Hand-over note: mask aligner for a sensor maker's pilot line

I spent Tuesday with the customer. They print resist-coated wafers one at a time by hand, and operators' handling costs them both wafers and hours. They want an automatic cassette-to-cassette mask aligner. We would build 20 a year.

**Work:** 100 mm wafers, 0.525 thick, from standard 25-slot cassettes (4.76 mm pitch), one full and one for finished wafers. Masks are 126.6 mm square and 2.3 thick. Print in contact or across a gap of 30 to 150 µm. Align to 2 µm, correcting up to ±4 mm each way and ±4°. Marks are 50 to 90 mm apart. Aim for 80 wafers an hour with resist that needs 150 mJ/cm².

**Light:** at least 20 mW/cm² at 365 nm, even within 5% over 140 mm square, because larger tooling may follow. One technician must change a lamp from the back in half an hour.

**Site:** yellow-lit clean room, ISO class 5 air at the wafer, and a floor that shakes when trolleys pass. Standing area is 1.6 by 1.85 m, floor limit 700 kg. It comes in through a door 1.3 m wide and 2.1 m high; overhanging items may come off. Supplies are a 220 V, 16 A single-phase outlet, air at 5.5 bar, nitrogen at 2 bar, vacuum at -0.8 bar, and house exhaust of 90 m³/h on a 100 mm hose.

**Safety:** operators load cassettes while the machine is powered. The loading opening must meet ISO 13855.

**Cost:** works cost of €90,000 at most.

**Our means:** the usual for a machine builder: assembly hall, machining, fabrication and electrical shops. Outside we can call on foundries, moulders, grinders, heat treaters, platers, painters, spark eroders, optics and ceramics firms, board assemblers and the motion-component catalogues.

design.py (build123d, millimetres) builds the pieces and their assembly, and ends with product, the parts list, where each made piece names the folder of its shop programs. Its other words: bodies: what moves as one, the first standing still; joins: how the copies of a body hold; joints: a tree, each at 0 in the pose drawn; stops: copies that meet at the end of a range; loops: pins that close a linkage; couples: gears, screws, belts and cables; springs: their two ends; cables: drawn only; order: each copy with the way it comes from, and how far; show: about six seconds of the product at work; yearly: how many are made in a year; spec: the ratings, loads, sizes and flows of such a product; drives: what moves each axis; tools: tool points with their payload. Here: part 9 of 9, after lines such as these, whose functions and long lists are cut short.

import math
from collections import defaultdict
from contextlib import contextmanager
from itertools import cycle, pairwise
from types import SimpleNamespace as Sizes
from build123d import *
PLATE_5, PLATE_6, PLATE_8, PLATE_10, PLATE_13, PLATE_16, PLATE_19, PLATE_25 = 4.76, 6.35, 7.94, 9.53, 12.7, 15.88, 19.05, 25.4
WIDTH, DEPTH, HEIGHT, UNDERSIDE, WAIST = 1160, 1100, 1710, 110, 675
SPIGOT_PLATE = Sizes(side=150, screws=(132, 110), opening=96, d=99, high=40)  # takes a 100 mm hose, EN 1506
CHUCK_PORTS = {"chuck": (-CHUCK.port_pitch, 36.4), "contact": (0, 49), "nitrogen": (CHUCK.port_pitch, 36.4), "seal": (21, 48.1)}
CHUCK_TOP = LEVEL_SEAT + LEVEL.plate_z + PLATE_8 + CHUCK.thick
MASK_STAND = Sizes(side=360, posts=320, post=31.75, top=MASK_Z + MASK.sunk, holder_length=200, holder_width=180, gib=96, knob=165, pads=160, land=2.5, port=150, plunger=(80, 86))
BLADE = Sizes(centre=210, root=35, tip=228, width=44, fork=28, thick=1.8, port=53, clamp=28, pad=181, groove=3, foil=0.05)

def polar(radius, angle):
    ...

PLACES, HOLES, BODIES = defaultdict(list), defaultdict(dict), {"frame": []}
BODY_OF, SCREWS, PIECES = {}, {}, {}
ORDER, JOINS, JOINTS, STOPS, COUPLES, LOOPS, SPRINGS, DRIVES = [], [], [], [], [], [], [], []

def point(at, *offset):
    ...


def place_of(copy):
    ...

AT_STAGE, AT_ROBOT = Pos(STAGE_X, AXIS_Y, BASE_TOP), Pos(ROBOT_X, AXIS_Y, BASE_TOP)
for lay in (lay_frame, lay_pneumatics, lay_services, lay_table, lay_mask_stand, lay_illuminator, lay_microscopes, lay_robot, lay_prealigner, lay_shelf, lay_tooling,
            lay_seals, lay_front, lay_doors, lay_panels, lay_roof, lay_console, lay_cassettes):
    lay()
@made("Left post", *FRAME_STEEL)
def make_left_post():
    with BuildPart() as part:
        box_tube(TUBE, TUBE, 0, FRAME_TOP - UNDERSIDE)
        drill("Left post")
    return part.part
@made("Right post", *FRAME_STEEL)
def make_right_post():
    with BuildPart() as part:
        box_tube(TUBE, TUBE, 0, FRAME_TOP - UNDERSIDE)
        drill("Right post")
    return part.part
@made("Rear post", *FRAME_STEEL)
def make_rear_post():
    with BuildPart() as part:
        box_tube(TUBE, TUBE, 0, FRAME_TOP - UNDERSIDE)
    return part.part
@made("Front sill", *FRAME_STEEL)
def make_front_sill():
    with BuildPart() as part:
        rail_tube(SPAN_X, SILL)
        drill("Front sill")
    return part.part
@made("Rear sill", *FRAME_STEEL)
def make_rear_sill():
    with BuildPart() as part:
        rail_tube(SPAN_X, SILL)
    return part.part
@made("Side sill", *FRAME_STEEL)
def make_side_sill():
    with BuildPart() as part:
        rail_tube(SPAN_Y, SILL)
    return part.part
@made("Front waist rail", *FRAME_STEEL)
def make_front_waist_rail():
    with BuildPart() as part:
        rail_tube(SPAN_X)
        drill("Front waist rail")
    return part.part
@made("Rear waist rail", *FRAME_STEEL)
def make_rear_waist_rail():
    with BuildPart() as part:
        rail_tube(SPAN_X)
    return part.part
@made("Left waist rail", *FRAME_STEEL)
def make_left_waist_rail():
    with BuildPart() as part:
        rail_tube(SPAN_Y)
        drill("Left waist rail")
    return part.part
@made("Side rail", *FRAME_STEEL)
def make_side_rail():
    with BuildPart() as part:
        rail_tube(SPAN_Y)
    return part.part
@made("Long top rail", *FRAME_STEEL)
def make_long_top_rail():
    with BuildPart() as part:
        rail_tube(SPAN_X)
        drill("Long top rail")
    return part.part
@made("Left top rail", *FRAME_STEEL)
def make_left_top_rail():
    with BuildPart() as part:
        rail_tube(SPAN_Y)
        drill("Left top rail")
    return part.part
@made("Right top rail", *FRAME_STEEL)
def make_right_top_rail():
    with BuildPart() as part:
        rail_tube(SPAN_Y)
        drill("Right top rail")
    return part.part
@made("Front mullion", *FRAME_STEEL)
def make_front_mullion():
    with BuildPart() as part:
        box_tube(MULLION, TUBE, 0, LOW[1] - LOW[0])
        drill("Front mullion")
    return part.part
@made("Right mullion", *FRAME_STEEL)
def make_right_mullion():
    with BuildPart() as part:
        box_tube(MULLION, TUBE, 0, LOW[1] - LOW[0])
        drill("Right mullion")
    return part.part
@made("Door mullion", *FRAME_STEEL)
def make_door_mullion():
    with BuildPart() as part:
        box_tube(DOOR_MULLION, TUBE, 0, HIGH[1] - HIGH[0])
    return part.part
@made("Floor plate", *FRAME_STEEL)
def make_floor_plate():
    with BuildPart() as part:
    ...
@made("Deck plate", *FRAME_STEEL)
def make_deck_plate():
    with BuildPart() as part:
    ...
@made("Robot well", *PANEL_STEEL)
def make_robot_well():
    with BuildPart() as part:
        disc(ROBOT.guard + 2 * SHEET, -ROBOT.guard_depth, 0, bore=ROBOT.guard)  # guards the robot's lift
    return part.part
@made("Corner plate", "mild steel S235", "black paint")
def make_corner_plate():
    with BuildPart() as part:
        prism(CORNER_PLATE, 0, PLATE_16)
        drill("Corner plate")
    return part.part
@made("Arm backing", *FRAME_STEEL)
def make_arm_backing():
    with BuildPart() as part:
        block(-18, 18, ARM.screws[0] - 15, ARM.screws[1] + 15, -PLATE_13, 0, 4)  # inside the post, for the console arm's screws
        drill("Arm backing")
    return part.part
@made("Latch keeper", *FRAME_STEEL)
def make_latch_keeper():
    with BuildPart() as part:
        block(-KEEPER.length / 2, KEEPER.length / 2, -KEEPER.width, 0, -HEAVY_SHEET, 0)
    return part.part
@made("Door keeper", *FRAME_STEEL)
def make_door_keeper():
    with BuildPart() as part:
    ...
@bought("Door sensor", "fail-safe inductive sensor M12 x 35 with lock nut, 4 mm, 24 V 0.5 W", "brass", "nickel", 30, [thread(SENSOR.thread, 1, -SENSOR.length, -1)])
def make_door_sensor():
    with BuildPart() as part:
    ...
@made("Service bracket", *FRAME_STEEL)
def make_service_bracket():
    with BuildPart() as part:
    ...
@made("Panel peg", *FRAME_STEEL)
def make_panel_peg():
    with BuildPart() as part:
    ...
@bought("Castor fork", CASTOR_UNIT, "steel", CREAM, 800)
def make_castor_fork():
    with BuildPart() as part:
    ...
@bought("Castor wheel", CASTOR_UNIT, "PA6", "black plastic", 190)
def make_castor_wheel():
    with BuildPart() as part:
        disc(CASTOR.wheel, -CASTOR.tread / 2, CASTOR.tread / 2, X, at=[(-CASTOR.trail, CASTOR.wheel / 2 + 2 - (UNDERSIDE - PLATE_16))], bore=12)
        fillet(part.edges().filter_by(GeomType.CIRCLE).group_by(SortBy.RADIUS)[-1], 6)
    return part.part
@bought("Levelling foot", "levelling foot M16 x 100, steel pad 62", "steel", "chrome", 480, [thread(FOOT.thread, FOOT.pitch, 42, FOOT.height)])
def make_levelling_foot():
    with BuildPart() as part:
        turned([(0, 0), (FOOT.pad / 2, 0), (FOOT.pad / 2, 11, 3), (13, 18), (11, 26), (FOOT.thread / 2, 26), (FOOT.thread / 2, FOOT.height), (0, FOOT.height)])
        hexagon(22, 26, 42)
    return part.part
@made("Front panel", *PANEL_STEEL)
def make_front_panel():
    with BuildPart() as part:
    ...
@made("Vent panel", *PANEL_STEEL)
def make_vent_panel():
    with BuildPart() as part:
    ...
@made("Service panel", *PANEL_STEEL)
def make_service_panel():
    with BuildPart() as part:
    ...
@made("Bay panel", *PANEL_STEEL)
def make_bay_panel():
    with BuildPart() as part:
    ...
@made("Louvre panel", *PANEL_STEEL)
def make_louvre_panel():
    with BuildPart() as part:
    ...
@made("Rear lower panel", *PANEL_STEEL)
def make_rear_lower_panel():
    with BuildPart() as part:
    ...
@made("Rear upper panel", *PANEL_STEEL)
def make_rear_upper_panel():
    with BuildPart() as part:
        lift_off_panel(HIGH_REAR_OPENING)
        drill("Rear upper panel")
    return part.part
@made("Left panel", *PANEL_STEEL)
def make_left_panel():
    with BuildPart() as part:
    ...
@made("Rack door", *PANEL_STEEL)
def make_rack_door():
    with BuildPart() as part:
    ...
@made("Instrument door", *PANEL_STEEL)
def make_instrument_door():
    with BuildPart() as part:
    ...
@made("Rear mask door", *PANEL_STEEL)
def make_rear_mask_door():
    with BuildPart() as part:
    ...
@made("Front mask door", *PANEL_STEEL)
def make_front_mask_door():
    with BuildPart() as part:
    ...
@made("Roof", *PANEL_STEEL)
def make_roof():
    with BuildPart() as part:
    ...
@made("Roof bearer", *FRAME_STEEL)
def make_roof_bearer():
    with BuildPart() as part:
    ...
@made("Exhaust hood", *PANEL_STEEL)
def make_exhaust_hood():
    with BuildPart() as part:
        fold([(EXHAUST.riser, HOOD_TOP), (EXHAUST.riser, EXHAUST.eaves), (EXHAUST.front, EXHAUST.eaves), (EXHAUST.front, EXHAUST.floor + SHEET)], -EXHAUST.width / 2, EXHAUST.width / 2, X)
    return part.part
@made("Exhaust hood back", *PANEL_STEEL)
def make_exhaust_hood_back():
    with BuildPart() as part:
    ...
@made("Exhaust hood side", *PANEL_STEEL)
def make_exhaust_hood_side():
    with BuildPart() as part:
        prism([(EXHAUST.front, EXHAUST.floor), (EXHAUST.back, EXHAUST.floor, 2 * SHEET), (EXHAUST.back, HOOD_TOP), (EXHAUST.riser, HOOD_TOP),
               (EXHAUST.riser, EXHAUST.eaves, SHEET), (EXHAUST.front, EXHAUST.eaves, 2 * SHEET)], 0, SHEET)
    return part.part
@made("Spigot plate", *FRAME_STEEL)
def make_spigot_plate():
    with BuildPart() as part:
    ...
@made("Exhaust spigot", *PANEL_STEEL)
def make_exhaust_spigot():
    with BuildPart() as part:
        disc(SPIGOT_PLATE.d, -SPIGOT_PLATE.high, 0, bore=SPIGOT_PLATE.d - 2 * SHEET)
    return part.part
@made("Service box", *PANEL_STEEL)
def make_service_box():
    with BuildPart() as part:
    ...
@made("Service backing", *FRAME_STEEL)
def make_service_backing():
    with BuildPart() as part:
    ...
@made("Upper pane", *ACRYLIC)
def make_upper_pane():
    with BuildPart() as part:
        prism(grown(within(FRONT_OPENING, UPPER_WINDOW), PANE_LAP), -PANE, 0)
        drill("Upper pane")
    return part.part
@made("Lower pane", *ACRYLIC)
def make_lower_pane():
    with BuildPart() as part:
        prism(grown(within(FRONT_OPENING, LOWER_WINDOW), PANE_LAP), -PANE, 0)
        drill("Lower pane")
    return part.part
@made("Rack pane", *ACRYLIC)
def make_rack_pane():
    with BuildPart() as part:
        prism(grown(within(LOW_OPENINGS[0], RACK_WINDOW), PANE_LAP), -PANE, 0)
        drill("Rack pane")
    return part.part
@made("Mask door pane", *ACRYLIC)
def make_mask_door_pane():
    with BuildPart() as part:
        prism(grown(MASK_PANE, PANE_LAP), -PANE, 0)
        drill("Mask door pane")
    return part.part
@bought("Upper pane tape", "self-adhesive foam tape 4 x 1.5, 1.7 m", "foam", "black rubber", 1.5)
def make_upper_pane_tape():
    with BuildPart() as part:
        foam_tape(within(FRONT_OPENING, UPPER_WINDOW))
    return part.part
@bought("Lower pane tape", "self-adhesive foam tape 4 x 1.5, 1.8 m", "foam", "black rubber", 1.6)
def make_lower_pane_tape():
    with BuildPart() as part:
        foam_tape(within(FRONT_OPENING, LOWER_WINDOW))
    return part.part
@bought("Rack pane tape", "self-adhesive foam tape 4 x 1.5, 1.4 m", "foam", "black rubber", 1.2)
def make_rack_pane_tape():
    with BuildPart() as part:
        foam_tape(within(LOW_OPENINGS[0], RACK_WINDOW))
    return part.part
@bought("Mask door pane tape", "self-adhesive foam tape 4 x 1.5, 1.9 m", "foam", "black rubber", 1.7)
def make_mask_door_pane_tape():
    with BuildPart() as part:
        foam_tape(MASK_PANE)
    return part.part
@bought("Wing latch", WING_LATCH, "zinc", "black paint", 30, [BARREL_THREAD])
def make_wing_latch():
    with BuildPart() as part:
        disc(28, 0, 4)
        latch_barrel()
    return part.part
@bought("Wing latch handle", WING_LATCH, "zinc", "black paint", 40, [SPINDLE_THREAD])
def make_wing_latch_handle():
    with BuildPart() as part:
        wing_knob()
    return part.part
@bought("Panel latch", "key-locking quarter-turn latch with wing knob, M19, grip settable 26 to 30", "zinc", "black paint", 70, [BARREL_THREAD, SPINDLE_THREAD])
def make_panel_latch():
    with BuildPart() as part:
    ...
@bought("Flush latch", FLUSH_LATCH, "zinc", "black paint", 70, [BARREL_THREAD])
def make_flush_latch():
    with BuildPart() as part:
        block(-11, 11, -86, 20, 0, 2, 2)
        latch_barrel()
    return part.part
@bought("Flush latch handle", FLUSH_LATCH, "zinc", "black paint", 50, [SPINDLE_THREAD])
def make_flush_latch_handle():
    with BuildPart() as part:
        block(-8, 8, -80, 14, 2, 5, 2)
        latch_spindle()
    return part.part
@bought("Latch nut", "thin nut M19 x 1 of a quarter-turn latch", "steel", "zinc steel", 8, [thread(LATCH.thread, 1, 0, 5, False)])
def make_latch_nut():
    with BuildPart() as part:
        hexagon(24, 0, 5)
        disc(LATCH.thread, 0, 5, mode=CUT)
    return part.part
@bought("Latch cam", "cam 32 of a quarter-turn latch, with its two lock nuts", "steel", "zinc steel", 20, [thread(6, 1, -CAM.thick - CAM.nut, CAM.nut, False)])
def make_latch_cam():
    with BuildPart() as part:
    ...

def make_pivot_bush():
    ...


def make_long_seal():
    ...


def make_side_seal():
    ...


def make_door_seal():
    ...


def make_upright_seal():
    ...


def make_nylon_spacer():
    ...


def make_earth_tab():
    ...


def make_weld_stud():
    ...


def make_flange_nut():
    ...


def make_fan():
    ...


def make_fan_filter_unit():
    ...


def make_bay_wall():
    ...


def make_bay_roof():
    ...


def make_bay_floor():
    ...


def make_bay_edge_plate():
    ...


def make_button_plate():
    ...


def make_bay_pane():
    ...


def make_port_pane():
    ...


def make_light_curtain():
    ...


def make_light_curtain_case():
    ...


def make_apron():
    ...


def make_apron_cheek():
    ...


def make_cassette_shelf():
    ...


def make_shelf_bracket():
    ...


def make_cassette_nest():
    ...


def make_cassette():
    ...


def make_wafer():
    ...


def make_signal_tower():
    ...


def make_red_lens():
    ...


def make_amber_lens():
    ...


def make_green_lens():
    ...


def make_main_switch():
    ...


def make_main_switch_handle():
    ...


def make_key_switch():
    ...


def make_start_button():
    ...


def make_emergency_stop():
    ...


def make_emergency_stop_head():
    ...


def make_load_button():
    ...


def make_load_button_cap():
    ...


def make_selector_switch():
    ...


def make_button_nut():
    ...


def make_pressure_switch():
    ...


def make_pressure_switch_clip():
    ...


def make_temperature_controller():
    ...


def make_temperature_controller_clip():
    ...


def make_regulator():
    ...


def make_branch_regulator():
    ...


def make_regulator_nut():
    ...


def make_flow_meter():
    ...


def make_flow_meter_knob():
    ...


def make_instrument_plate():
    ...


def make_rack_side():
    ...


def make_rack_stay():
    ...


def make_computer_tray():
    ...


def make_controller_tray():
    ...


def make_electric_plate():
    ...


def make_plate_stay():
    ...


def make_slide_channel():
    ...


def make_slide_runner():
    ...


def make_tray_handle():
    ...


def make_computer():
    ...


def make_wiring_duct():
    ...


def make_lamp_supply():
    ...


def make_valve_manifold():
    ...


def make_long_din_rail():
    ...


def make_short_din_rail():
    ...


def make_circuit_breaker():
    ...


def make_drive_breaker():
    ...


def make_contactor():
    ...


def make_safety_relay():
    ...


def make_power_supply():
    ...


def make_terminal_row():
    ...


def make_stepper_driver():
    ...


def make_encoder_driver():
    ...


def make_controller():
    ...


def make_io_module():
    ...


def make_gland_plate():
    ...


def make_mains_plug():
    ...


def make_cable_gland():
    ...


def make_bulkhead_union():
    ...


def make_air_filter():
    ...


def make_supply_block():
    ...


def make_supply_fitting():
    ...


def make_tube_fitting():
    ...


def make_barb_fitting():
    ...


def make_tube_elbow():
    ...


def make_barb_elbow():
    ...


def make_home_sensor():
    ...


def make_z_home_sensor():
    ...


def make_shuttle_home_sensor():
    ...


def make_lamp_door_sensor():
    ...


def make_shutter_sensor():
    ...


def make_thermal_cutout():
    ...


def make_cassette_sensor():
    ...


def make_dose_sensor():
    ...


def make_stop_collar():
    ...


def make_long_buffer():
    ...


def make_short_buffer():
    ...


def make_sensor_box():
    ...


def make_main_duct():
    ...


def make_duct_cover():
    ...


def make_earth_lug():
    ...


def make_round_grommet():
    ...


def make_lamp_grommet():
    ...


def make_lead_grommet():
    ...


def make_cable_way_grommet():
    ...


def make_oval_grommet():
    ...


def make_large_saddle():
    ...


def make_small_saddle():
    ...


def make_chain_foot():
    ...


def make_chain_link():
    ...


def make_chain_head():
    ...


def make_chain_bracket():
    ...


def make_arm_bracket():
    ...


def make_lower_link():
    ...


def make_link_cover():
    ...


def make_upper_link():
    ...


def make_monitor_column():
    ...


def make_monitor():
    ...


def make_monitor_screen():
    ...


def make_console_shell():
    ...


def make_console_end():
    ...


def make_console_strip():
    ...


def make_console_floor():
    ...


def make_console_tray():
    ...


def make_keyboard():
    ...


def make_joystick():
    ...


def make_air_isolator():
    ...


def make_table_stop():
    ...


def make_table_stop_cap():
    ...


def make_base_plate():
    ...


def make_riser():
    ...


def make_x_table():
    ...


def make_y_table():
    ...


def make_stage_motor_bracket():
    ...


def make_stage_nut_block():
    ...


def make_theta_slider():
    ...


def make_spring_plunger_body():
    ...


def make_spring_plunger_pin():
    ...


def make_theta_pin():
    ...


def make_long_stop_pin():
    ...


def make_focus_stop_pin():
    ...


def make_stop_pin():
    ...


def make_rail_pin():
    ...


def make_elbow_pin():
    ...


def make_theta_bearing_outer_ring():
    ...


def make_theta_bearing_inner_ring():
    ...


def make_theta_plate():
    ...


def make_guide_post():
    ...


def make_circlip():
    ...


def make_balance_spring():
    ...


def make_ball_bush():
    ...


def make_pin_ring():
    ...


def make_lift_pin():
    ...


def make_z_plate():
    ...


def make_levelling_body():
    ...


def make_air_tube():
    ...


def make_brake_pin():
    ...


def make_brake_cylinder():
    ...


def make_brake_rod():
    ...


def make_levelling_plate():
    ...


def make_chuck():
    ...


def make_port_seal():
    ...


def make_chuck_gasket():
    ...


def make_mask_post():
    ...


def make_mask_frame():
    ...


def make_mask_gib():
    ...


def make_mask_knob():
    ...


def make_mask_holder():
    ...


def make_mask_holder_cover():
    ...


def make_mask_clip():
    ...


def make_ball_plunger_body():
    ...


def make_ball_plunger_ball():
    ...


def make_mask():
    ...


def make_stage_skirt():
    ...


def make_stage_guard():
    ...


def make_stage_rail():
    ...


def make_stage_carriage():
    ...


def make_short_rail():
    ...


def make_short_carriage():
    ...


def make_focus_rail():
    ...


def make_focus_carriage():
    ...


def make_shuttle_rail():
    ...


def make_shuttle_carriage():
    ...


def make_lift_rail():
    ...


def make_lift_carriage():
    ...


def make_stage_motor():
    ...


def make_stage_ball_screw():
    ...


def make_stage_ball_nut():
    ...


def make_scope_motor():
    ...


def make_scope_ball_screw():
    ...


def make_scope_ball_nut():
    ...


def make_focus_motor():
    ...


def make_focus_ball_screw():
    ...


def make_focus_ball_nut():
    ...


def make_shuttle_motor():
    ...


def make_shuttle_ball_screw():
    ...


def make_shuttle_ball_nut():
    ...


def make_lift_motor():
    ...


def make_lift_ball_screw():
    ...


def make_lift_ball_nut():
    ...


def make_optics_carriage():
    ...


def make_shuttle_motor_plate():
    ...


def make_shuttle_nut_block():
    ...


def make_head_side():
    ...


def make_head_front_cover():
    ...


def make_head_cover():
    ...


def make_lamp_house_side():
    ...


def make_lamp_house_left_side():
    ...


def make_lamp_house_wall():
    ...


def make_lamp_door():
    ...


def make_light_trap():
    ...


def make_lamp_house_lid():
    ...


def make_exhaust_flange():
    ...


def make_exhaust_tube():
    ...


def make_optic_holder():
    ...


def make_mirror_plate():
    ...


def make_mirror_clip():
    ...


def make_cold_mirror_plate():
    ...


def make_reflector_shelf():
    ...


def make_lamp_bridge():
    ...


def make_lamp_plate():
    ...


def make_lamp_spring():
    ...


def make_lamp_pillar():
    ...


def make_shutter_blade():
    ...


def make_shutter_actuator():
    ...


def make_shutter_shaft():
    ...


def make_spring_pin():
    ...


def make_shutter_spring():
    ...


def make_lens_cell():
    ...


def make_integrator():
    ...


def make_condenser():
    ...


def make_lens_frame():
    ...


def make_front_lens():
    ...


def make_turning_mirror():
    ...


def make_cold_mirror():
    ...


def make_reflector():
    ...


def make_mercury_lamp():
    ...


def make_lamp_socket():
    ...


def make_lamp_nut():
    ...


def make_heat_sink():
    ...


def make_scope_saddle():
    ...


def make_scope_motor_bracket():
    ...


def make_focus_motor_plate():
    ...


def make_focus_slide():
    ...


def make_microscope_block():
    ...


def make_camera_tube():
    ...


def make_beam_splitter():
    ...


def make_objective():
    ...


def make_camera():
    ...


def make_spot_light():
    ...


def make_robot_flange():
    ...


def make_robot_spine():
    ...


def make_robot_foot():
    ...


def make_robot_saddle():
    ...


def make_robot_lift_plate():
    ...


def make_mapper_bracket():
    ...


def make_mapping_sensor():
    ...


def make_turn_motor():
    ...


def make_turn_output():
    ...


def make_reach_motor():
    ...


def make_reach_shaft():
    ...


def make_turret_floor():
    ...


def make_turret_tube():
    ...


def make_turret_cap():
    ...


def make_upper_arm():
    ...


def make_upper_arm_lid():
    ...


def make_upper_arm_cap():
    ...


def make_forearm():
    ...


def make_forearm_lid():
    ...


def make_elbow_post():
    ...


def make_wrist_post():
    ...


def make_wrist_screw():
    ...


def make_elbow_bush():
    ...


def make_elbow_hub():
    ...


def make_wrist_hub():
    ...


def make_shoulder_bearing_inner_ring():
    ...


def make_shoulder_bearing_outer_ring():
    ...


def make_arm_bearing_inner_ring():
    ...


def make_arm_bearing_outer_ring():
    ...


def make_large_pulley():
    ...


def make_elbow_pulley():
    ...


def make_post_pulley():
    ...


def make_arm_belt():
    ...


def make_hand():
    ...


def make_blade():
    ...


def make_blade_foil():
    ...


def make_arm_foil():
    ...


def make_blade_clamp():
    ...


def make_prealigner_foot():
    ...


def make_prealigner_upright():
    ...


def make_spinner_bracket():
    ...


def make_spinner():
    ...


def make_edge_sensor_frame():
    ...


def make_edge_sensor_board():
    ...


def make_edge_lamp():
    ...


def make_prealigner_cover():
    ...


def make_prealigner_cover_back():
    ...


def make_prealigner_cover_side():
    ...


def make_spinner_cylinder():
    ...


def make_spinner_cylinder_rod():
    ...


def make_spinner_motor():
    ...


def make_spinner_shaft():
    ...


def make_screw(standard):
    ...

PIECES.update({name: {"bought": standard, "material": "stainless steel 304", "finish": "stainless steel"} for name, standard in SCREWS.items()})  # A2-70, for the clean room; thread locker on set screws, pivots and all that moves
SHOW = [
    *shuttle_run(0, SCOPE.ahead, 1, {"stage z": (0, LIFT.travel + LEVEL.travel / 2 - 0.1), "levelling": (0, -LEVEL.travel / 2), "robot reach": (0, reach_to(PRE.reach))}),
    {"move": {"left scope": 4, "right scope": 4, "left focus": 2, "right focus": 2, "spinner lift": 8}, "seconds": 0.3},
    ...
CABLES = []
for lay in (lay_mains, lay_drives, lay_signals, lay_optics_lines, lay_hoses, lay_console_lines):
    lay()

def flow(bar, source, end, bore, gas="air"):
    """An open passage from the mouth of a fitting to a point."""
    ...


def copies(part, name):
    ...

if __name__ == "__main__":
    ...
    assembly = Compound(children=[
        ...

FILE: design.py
        *copies(make_pivot_bush(), "Pivot bush"),  # Pivot bush
        *copies(make_long_seal(), "Long seal"),  # Long seal
        *copies(make_side_seal(), "Side seal"),  # Side seal
        *copies(make_door_seal(), "Door seal"),  # Door seal
        *copies(make_upright_seal(), "Upright seal"),  # Upright seal
        *copies(make_nylon_spacer(), "Nylon spacer"),  # Nylon spacer
        *copies(make_earth_tab(), "Earth tab"),  # Earth tab
        *copies(make_weld_stud(), "Weld stud"),  # Weld stud
        *copies(make_flange_nut(), "Flange nut"),  # Flange nut
        *copies(make_fan(), "Fan"),  # Fan
        *copies(make_fan_filter_unit(), "Fan filter unit"),  # Fan filter unit
        *copies(make_bay_wall(), "Bay wall"),  # Bay wall
        *copies(make_bay_roof(), "Bay roof"),  # Bay roof
        *copies(make_bay_floor(), "Bay floor"),  # Bay floor
        *copies(make_bay_edge_plate(), "Bay edge plate"),  # Bay edge plate
        *copies(make_button_plate(), "Button plate"),  # Button plate
        *copies(make_bay_pane(), "Bay pane"),  # Bay pane
        *copies(make_port_pane(), "Port pane"),  # Port pane
        *copies(make_light_curtain(), "Light curtain"),  # Light curtain
        *copies(make_light_curtain_case(), "Light curtain case"),  # Light curtain case
        *copies(make_apron(), "Apron"),  # Apron
        *copies(make_apron_cheek(), "Apron cheek"),  # Apron cheek
        *copies(make_cassette_shelf(), "Cassette shelf"),  # Cassette shelf
        *copies(make_shelf_bracket(), "Shelf bracket"),  # Shelf bracket
        *copies(make_cassette_nest(), "Cassette nest"),  # Cassette nest
        *copies(make_cassette(), "Cassette"),  # Cassette
        *copies(make_wafer(), "Wafer"),  # Wafer
        *copies(make_signal_tower(), "Signal tower"),  # Signal tower
        *copies(make_red_lens(), "Red lens"),  # Red lens
        *copies(make_amber_lens(), "Amber lens"),  # Amber lens
        *copies(make_green_lens(), "Green lens"),  # Green lens
        *copies(make_main_switch(), "Main switch"),  # Main switch
        *copies(make_main_switch_handle(), "Main switch handle"),  # Main switch handle
        *copies(make_key_switch(), "Key switch"),  # Key switch
        *copies(make_start_button(), "Start button"),  # Start button
        *copies(make_emergency_stop(), "Emergency stop"),  # Emergency stop
        *copies(make_emergency_stop_head(), "Emergency stop head"),  # Emergency stop head
        *copies(make_load_button(), "Load button"),  # Load button
        *copies(make_load_button_cap(), "Load button cap"),  # Load button cap
        *copies(make_selector_switch(), "Selector switch"),  # Selector switch
        *copies(make_button_nut(), "Button nut"),  # Button nut
        *copies(make_pressure_switch(), "Pressure switch"),  # Pressure switch
        *copies(make_pressure_switch_clip(), "Pressure switch clip"),  # Pressure switch clip
        *copies(make_temperature_controller(), "Temperature controller"),  # Temperature controller
        *copies(make_temperature_controller_clip(), "Temperature controller clip"),  # Temperature controller clip
        *copies(make_regulator(), "Regulator"),  # Regulator
        *copies(make_branch_regulator(), "Branch regulator"),  # Branch regulator
        *copies(make_regulator_nut(), "Regulator nut"),  # Regulator nut
        *copies(make_flow_meter(), "Flow meter"),  # Flow meter
        *copies(make_flow_meter_knob(), "Flow meter knob"),  # Flow meter knob
        *copies(make_instrument_plate(), "Instrument plate"),  # Instrument plate
        *copies(make_rack_side(), "Rack side"),  # Rack side
        *copies(make_rack_stay(), "Rack stay"),  # Rack stay
        *copies(make_computer_tray(), "Computer tray"),  # Computer tray
        *copies(make_controller_tray(), "Controller tray"),  # Controller tray
        *copies(make_electric_plate(), "Electric plate"),  # Electric plate
        *copies(make_plate_stay(), "Plate stay"),  # Plate stay
        *copies(make_slide_channel(), "Slide channel"),  # Slide channel
        *copies(make_slide_runner(), "Slide runner"),  # Slide runner
        *copies(make_tray_handle(), "Tray handle"),  # Tray handle
        *copies(make_computer(), "Computer"),  # Computer
        *copies(make_wiring_duct(), "Wiring duct"),  # Wiring duct
        *copies(make_lamp_supply(), "Lamp supply"),  # Lamp supply
        *copies(make_valve_manifold(), "Valve manifold"),  # Valve manifold
        *copies(make_long_din_rail(), "Long DIN rail"),  # Long DIN rail
        *copies(make_short_din_rail(), "Short DIN rail"),  # Short DIN rail
        *copies(make_circuit_breaker(), "Circuit breaker"),  # Circuit breaker
        *copies(make_drive_breaker(), "Drive breaker"),  # Drive breaker
        *copies(make_contactor(), "Contactor"),  # Contactor
        *copies(make_safety_relay(), "Safety relay"),  # Safety relay
        *copies(make_power_supply(), "Power supply"),  # Power supply
        *copies(make_terminal_row(), "Terminal row"),  # Terminal row
        *copies(make_stepper_driver(), "Stepper driver"),  # Stepper driver
        *copies(make_encoder_driver(), "Encoder driver"),  # Encoder driver
        *copies(make_controller(), "Controller"),  # Controller
        *copies(make_io_module(), "IO module"),  # IO module
        *copies(make_gland_plate(), "Gland plate"),  # Gland plate
        *copies(make_mains_plug(), "Mains plug"),  # Mains plug
        *copies(make_cable_gland(), "Cable gland"),  # Cable gland
        *copies(make_bulkhead_union(), "Bulkhead union"),  # Bulkhead union
        *copies(make_air_filter(), "Air filter"),  # Air filter
        *copies(make_supply_block(), "Supply block"),  # Supply block
        *copies(make_supply_fitting(), "Supply fitting"),  # Supply fitting
        *copies(make_tube_fitting(), "Tube fitting"),  # Tube fitting
        *copies(make_barb_fitting(), "Barb fitting"),  # Barb fitting
        *copies(make_tube_elbow(), "Tube elbow"),  # Tube elbow
        *copies(make_barb_elbow(), "Barb elbow"),  # Barb elbow
        *copies(make_home_sensor(), "Home sensor"),  # Home sensor
        *copies(make_z_home_sensor(), "Z home sensor"),  # Z home sensor
        *copies(make_shuttle_home_sensor(), "Shuttle home sensor"),  # Shuttle home sensor
        *copies(make_lamp_door_sensor(), "Lamp door sensor"),  # Lamp door sensor
        *copies(make_shutter_sensor(), "Shutter sensor"),  # Shutter sensor
        *copies(make_thermal_cutout(), "Thermal cutout"),  # Thermal cutout
        *copies(make_cassette_sensor(), "Cassette sensor"),  # Cassette sensor
        *copies(make_dose_sensor(), "Dose sensor"),  # Dose sensor
        *copies(make_stop_collar(), "Stop collar"),  # Stop collar
        *copies(make_long_buffer(), "Long buffer"),  # Long buffer
        *copies(make_short_buffer(), "Short buffer"),  # Short buffer
        *copies(make_sensor_box(), "Sensor box"),  # Sensor box
        *copies(make_main_duct(), "Main duct"),  # Main duct
        *copies(make_duct_cover(), "Duct cover"),  # Duct cover
        *copies(make_earth_lug(), "Earth lug"),  # Earth lug
        *copies(make_round_grommet(), "Round grommet"),  # Round grommet
        *copies(make_lamp_grommet(), "Lamp grommet"),  # Lamp grommet
        *copies(make_lead_grommet(), "Lead grommet"),  # Lead grommet
        *copies(make_cable_way_grommet(), "Cable way grommet"),  # Cable way grommet
        *copies(make_oval_grommet(), "Oval grommet"),  # Oval grommet
        *copies(make_large_saddle(), "Large saddle"),  # Large saddle
        *copies(make_small_saddle(), "Small saddle"),  # Small saddle
        *copies(make_chain_foot(), "Chain foot"),  # Chain foot
        *copies(make_chain_link(), "Chain link"),  # Chain link
        *copies(make_chain_head(), "Chain head"),  # Chain head
        *copies(make_chain_bracket(), "Chain bracket"),  # Chain bracket
        *copies(make_arm_bracket(), "Arm bracket"),  # Arm bracket
        *copies(make_lower_link(), "Lower link"),  # Lower link
        *copies(make_link_cover(), "Link cover"),  # Link cover
        *copies(make_upper_link(), "Upper link"),  # Upper link
        *copies(make_monitor_column(), "Monitor column"),  # Monitor column
        *copies(make_monitor(), "Monitor"),  # Monitor
        *copies(make_monitor_screen(), "Monitor screen"),  # Monitor screen
        *copies(make_console_shell(), "Console shell"),  # Console shell
        *copies(make_console_end(), "Console end"),  # Console end
        *copies(make_console_strip(), "Console strip"),  # Console strip
        *copies(make_console_floor(), "Console floor"),  # Console floor
        *copies(make_console_tray(), "Console tray"),  # Console tray
        *copies(make_keyboard(), "Keyboard"),  # Keyboard
        *copies(make_joystick(), "Joystick"),  # Joystick
        *copies(make_air_isolator(), "Air isolator"),  # Air isolator
        *copies(make_table_stop(), "Table stop"),  # Table stop
        *copies(make_table_stop_cap(), "Table stop cap"),  # Table stop cap
        *copies(make_base_plate(), "Base plate"),  # Base plate
        *copies(make_riser(), "Riser"),  # Riser
        *copies(make_x_table(), "X table"),  # X table
        *copies(make_y_table(), "Y table"),  # Y table
        *copies(make_stage_motor_bracket(), "Stage motor bracket"),  # Stage motor bracket
        *copies(make_stage_nut_block(), "Stage nut block"),  # Stage nut block
        *copies(make_theta_slider(), "Theta slider"),  # Theta slider
        *copies(make_spring_plunger_body(), "Spring plunger body"),  # Spring plunger body
        *copies(make_spring_plunger_pin(), "Spring plunger pin"),  # Spring plunger pin
        *copies(make_theta_pin(), "Theta pin"),  # Theta pin
        *copies(make_long_stop_pin(), "Long stop pin"),  # Long stop pin
        *copies(make_focus_stop_pin(), "Focus stop pin"),  # Focus stop pin
        *copies(make_stop_pin(), "Stop pin"),  # Stop pin
        *copies(make_rail_pin(), "Rail pin"),  # Rail pin
        *copies(make_elbow_pin(), "Elbow pin"),  # Elbow pin
        *copies(make_theta_bearing_outer_ring(), "Theta bearing outer ring"),  # Theta bearing outer ring
        *copies(make_theta_bearing_inner_ring(), "Theta bearing inner ring"),  # Theta bearing inner ring
        *copies(make_theta_plate(), "Theta plate"),  # Theta plate
        *copies(make_guide_post(), "Guide post"),  # Guide post
        *copies(make_circlip(), "Circlip"),  # Circlip
        *copies(make_balance_spring(), "Balance spring"),  # Balance spring
        *copies(make_ball_bush(), "Ball bush"),  # Ball bush
        *copies(make_pin_ring(), "Pin ring"),  # Pin ring
        *copies(make_lift_pin(), "Lift pin"),  # Lift pin
        *copies(make_z_plate(), "Z plate"),  # Z plate
        *copies(make_levelling_body(), "Levelling body"),  # Levelling body
        *copies(make_air_tube(), "Air tube"),  # Air tube
        *copies(make_brake_pin(), "Brake pin"),  # Brake pin
        *copies(make_brake_cylinder(), "Brake cylinder"),  # Brake cylinder
        *copies(make_brake_rod(), "Brake rod"),  # Brake rod
        *copies(make_levelling_plate(), "Levelling plate"),  # Levelling plate
        *copies(make_chuck(), "Chuck"),  # Chuck
        *copies(make_port_seal(), "Port seal"),  # Port seal
        *copies(make_chuck_gasket(), "Chuck gasket"),  # Chuck gasket
        *copies(make_mask_post(), "Mask post"),  # Mask post
        *copies(make_mask_frame(), "Mask frame"),  # Mask frame
        *copies(make_mask_gib(), "Mask gib"),  # Mask gib
        *copies(make_mask_knob(), "Mask knob"),  # Mask knob
        *copies(make_mask_holder(), "Mask holder"),  # Mask holder
        *copies(make_mask_holder_cover(), "Mask holder cover"),  # Mask holder cover
        *copies(make_mask_clip(), "Mask clip"),  # Mask clip
        *copies(make_ball_plunger_body(), "Ball plunger body"),  # Ball plunger body
        *copies(make_ball_plunger_ball(), "Ball plunger ball"),  # Ball plunger ball
        *copies(make_mask(), "Mask"),  # Mask
        *copies(make_stage_skirt(), "Stage skirt"),  # Stage skirt
        *copies(make_stage_guard(), "Stage guard"),  # Stage guard
        *copies(make_stage_rail(), "Stage rail"),  # Stage rail
        *copies(make_stage_carriage(), "Stage carriage"),  # Stage carriage
        *copies(make_short_rail(), "Short rail"),  # Short rail
        *copies(make_short_carriage(), "Short carriage"),  # Short carriage
        *copies(make_focus_rail(), "Focus rail"),  # Focus rail
        *copies(make_focus_carriage(), "Focus carriage"),  # Focus carriage
        *copies(make_shuttle_rail(), "Shuttle rail"),  # Shuttle rail
        *copies(make_shuttle_carriage(), "Shuttle carriage"),  # Shuttle carriage
        *copies(make_lift_rail(), "Lift rail"),  # Lift rail
        *copies(make_lift_carriage(), "Lift carriage"),  # Lift carriage
        *copies(make_stage_motor(), "Stage motor"),  # Stage motor
        *copies(make_stage_ball_screw(), "Stage ball screw"),  # Stage ball screw
        *copies(make_stage_ball_nut(), "Stage ball nut"),  # Stage ball nut
        *copies(make_scope_motor(), "Scope motor"),  # Scope motor
        *copies(make_scope_ball_screw(), "Scope ball screw"),  # Scope ball screw
        *copies(make_scope_ball_nut(), "Scope ball nut"),  # Scope ball nut
        *copies(make_focus_motor(), "Focus motor"),  # Focus motor
        *copies(make_focus_ball_screw(), "Focus ball screw"),  # Focus ball screw
        *copies(make_focus_ball_nut(), "Focus ball nut"),  # Focus ball nut
        *copies(make_shuttle_motor(), "Shuttle motor"),  # Shuttle motor
        *copies(make_shuttle_ball_screw(), "Shuttle ball screw"),  # Shuttle ball screw
        *copies(make_shuttle_ball_nut(), "Shuttle ball nut"),  # Shuttle ball nut
        *copies(make_lift_motor(), "Lift motor"),  # Lift motor
        *copies(make_lift_ball_screw(), "Lift ball screw"),  # Lift ball screw
        *copies(make_lift_ball_nut(), "Lift ball nut"),  # Lift ball nut
        *copies(make_optics_carriage(), "Optics carriage"),  # Optics carriage
        *copies(make_shuttle_motor_plate(), "Shuttle motor plate"),  # Shuttle motor plate
        *copies(make_shuttle_nut_block(), "Shuttle nut block"),  # Shuttle nut block
        *copies(make_head_side(), "Head side"),  # Head side
        *copies(make_head_front_cover(), "Head front cover"),  # Head front cover
        *copies(make_head_cover(), "Head cover"),  # Head cover
        *copies(make_lamp_house_side(), "Lamp house side"),  # Lamp house side
        *copies(make_lamp_house_left_side(), "Lamp house left side"),  # Lamp house left side
        *copies(make_lamp_house_wall(), "Lamp house wall"),  # Lamp house wall
        *copies(make_lamp_door(), "Lamp door"),  # Lamp door
        *copies(make_light_trap(), "Light trap"),  # Light trap
        *copies(make_lamp_house_lid(), "Lamp house lid"),  # Lamp house lid
        *copies(make_exhaust_flange(), "Exhaust flange"),  # Exhaust flange
        *copies(make_exhaust_tube(), "Exhaust tube"),  # Exhaust tube
        *copies(make_optic_holder(), "Optic holder"),  # Optic holder
        *copies(make_mirror_plate(), "Mirror plate"),  # Mirror plate
        *copies(make_mirror_clip(), "Mirror clip"),  # Mirror clip
        *copies(make_cold_mirror_plate(), "Cold mirror plate"),  # Cold mirror plate
        *copies(make_reflector_shelf(), "Reflector shelf"),  # Reflector shelf
        *copies(make_lamp_bridge(), "Lamp bridge"),  # Lamp bridge
        *copies(make_lamp_plate(), "Lamp plate"),  # Lamp plate
        *copies(make_lamp_spring(), "Lamp spring"),  # Lamp spring
        *copies(make_lamp_pillar(), "Lamp pillar"),  # Lamp pillar
        *copies(make_shutter_blade(), "Shutter blade"),  # Shutter blade
        *copies(make_shutter_actuator(), "Shutter actuator"),  # Shutter actuator
        *copies(make_shutter_shaft(), "Shutter shaft"),  # Shutter shaft
        *copies(make_spring_pin(), "Spring pin"),  # Spring pin
        *copies(make_shutter_spring(), "Shutter spring"),  # Shutter spring
        *copies(make_lens_cell(), "Lens cell"),  # Lens cell
        *copies(make_integrator(), "Integrator"),  # Integrator
        *copies(make_condenser(), "Condenser"),  # Condenser
        *copies(make_lens_frame(), "Lens frame"),  # Lens frame
        *copies(make_front_lens(), "Front lens"),  # Front lens
        *copies(make_turning_mirror(), "Turning mirror"),  # Turning mirror
        *copies(make_cold_mirror(), "Cold mirror"),  # Cold mirror
        *copies(make_reflector(), "Reflector"),  # Reflector
        *copies(make_mercury_lamp(), "Mercury lamp"),  # Mercury lamp
        *copies(make_lamp_socket(), "Lamp socket"),  # Lamp socket
        *copies(make_lamp_nut(), "Lamp nut"),  # Lamp nut
        *copies(make_heat_sink(), "Heat sink"),  # Heat sink
        *copies(make_scope_saddle(), "Scope saddle"),  # Scope saddle
        *copies(make_scope_motor_bracket(), "Scope motor bracket"),  # Scope motor bracket
        *copies(make_focus_motor_plate(), "Focus motor plate"),  # Focus motor plate
        *copies(make_focus_slide(), "Focus slide"),  # Focus slide
        *copies(make_microscope_block(), "Microscope block"),  # Microscope block
        *copies(make_camera_tube(), "Camera tube"),  # Camera tube
        *copies(make_beam_splitter(), "Beam splitter"),  # Beam splitter
        *copies(make_objective(), "Objective"),  # Objective
        *copies(make_camera(), "Camera"),  # Camera
        *copies(make_spot_light(), "Spot light"),  # Spot light
        *copies(make_robot_flange(), "Robot flange"),  # Robot flange
        *copies(make_robot_spine(), "Robot spine"),  # Robot spine
        *copies(make_robot_foot(), "Robot foot"),  # Robot foot
        *copies(make_robot_saddle(), "Robot saddle"),  # Robot saddle
        *copies(make_robot_lift_plate(), "Robot lift plate"),  # Robot lift plate
        *copies(make_mapper_bracket(), "Mapper bracket"),  # Mapper bracket
        *copies(make_mapping_sensor(), "Mapping sensor"),  # Mapping sensor
        *copies(make_turn_motor(), "Turn motor"),  # Turn motor
        *copies(make_turn_output(), "Turn output"),  # Turn output
        *copies(make_reach_motor(), "Reach motor"),  # Reach motor
        *copies(make_reach_shaft(), "Reach shaft"),  # Reach shaft
        *copies(make_turret_floor(), "Turret floor"),  # Turret floor
        *copies(make_turret_tube(), "Turret tube"),  # Turret tube
        *copies(make_turret_cap(), "Turret cap"),  # Turret cap
        *copies(make_upper_arm(), "Upper arm"),  # Upper arm
        *copies(make_upper_arm_lid(), "Upper arm lid"),  # Upper arm lid
        *copies(make_upper_arm_cap(), "Upper arm cap"),  # Upper arm cap
        *copies(make_forearm(), "Forearm"),  # Forearm
        *copies(make_forearm_lid(), "Forearm lid"),  # Forearm lid
        *copies(make_elbow_post(), "Elbow post"),  # Elbow post
        *copies(make_wrist_post(), "Wrist post"),  # Wrist post
        *copies(make_wrist_screw(), "Wrist screw"),  # Wrist screw
        *copies(make_elbow_bush(), "Elbow bush"),  # Elbow bush
        *copies(make_elbow_hub(), "Elbow hub"),  # Elbow hub
        *copies(make_wrist_hub(), "Wrist hub"),  # Wrist hub
        *copies(make_shoulder_bearing_inner_ring(), "Shoulder bearing inner ring"),  # Shoulder bearing inner ring
        *copies(make_shoulder_bearing_outer_ring(), "Shoulder bearing outer ring"),  # Shoulder bearing outer ring
        *copies(make_arm_bearing_inner_ring(), "Arm bearing inner ring"),  # Arm bearing inner ring
        *copies(make_arm_bearing_outer_ring(), "Arm bearing outer ring"),  # Arm bearing outer ring
        *copies(make_large_pulley(), "Large pulley"),  # Large pulley
        *copies(make_elbow_pulley(), "Elbow pulley"),  # Elbow pulley
        *copies(make_post_pulley(), "Post pulley"),  # Post pulley
        *copies(make_arm_belt(), "Arm belt"),  # Arm belt
        *copies(make_hand(), "Hand"),  # Hand
        *copies(make_blade(), "Blade"),  # Blade
        *copies(make_blade_foil(), "Blade foil"),  # Blade foil
        *copies(make_arm_foil(), "Arm foil"),  # Arm foil
        *copies(make_blade_clamp(), "Blade clamp"),  # Blade clamp
        *copies(make_prealigner_foot(), "Prealigner foot"),  # Prealigner foot
        *copies(make_prealigner_upright(), "Prealigner upright"),  # Prealigner upright
        *copies(make_spinner_bracket(), "Spinner bracket"),  # Spinner bracket
        *copies(make_spinner(), "Spinner"),  # Spinner
        *copies(make_edge_sensor_frame(), "Edge sensor frame"),  # Edge sensor frame
        *copies(make_edge_sensor_board(), "Edge sensor board"),  # Edge sensor board
        *copies(make_edge_lamp(), "Edge lamp"),  # Edge lamp
        *copies(make_prealigner_cover(), "Prealigner cover"),  # Prealigner cover
        *copies(make_prealigner_cover_back(), "Prealigner cover back"),  # Prealigner cover back
        *copies(make_prealigner_cover_side(), "Prealigner cover side"),  # Prealigner cover side
        *copies(make_spinner_cylinder(), "Spinner cylinder"),  # Spinner cylinder
        *copies(make_spinner_cylinder_rod(), "Spinner cylinder rod"),  # Spinner cylinder rod
        *copies(make_spinner_motor(), "Spinner motor"),  # Spinner motor
        *copies(make_spinner_shaft(), "Spinner shaft"),  # Spinner shaft
        *copies(make_screw("ISO4762 M2.5x8"), "Cap screw M2.5x8"),  # Cap screw M2.5x8
        *copies(make_screw("ISO4762 M3x6"), "Cap screw M3x6"),  # Cap screw M3x6

        *copies(make_screw("ISO4762 M3x8"), "Cap screw M3x8"),  # Cap screw M3x8
        *copies(make_screw("ISO4762 M3x10"), "Cap screw M3x10"),  # Cap screw M3x10
        *copies(make_screw("ISO4762 M3x12"), "Cap screw M3x12"),  # Cap screw M3x12
        *copies(make_screw("ISO4762 M3x16"), "Cap screw M3x16"),  # Cap screw M3x16
        *copies(make_screw("ISO4762 M3x25"), "Cap screw M3x25"),  # Cap screw M3x25
        *copies(make_screw("ISO4762 M3x35"), "Cap screw M3x35"),  # Cap screw M3x35
        *copies(make_screw("ISO4762 M4x12"), "Cap screw M4x12"),  # Cap screw M4x12
        *copies(make_screw("ISO4762 M4x14"), "Cap screw M4x14"),  # Cap screw M4x14
        *copies(make_screw("ISO4762 M4x16"), "Cap screw M4x16"),  # Cap screw M4x16
        *copies(make_screw("ISO4762 M4x25"), "Cap screw M4x25"),  # Cap screw M4x25
        *copies(make_screw("ISO4762 M5x14"), "Cap screw M5x14"),  # Cap screw M5x14
        *copies(make_screw("ISO4762 M5x20"), "Cap screw M5x20"),  # Cap screw M5x20
        *copies(make_screw("ISO4762 M5x35"), "Cap screw M5x35"),  # Cap screw M5x35
        *copies(make_screw("ISO4762 M6x16"), "Cap screw M6x16"),  # Cap screw M6x16
        *copies(make_screw("ISO4762 M8x16"), "Cap screw M8x16"),  # Cap screw M8x16
        *copies(make_screw("ISO4762 M8x25"), "Cap screw M8x25"),  # Cap screw M8x25
        *copies(make_screw("ISO4762 M8x30"), "Cap screw M8x30"),  # Cap screw M8x30
        *copies(make_screw("ISO4762 M10x25"), "Cap screw M10x25"),  # Cap screw M10x25
        *copies(make_screw("ISO7380 M3x5"), "Button screw M3x5"),  # Button screw M3x5
        *copies(make_screw("ISO7380 M3x8"), "Button screw M3x8"),  # Button screw M3x8
        *copies(make_screw("ISO7380 M3x12"), "Button screw M3x12"),  # Button screw M3x12
        *copies(make_screw("ISO7380 M4x5"), "Button screw M4x5"),  # Button screw M4x5
        *copies(make_screw("ISO7380 M4x6"), "Button screw M4x6"),  # Button screw M4x6
        *copies(make_screw("ISO7380 M4x8"), "Button screw M4x8"),  # Button screw M4x8
        *copies(make_screw("ISO7380 M4x10"), "Button screw M4x10"),  # Button screw M4x10
        *copies(make_screw("ISO7380 M4x16"), "Button screw M4x16"),  # Button screw M4x16
        *copies(make_screw("ISO4026 M3x6"), "Set screw M3x6"),  # Set screw M3x6
        *copies(make_screw("ISO4026 M4x5"), "Set screw M4x5"),  # Set screw M4x5
        *copies(make_screw("ISO4026 M4x10"), "Set screw M4x10"),  # Set screw M4x10
        *copies(make_screw("ISO4026 M5x16"), "Set screw M5x16"),  # Set screw M5x16
    ])

product = {
    "name": "Automatic mask aligner",
    "yearly": 20,
    "pieces": PIECES,
    "bodies": BODIES,
    "joins": JOINS,
    "joints": JOINTS,
    "stops": STOPS,
    "couples": COUPLES,
    "loops": LOOPS,
    "springs": SPRINGS,
    "drives": DRIVES,
    "tools": [{"on": "Chuck-1", "at": point(AT_STAGE, 0, 0, CHUCK_TOP), "payload_kg": 2},  # a wafer and the contact force
              {"on": "Blade-1", "at": point(place_of("Blade-1"), BLADE.centre, 0, BLADE.thick), "payload_kg": 0.1}],
    "cables": CABLES,
    "order": ORDER,
    "show": SHOW,
    "spec": {
        "size": [1523, 1620, round(HEIGHT + PLATE_5 + SPIGOT_PLATE.high)],
        "grams": 560000,  # an estimate
        "volts": 220, "watts": 2000, "wafer": 100, "bar": 5.5,
        "flows": [flow(5.5, "Supply fitting-2", point(place_of("Tube fitting-6"), 0, 0, 1), 2.5),  # through the supply block
                  flow(2, "Barb fitting-3", point(AT_STAGE, *CHUCK_PORTS["nitrogen"], CHUCK_TOP - 1), 1.5, "nitrogen"),  # the push of hard contact
                  flow(-0.8, "Barb fitting-2", point(AT_STAGE, *CHUCK_PORTS["contact"], CHUCK_TOP - 1), 1.5),  # vacuum contact
                  flow(-0.8, "Barb elbow-1", point(place_of("Reach motor-1"), -3.4, 0, -85), 1),  # through the shoulder
                  flow(-0.8, "Barb elbow-3", point(place_of("Blade-1"), BLADE.pad, 0, BLADE.thick / 2), 1),  # the blade's grip
                  flow(-0.8, "Tube elbow-2", point(place_of("Mask holder-1"), *polar(MASK_STAND.pads / 2, 45), -1), 1),  # the mask's grip
                  flow(-0.8, "Barb fitting-1", point(AT_STAGE, *CHUCK_PORTS["chuck"], CHUCK_TOP - 1), 1.5)],  # chuck vacuum
        "mates": [["Chuck-1", "wafer chuck 100"], ["Mask holder-1", "mask nest 126.6"], ["Cassette-2", "wafer slots 100"], ["Monitor column-1", "VESA 100"]],
    },
}
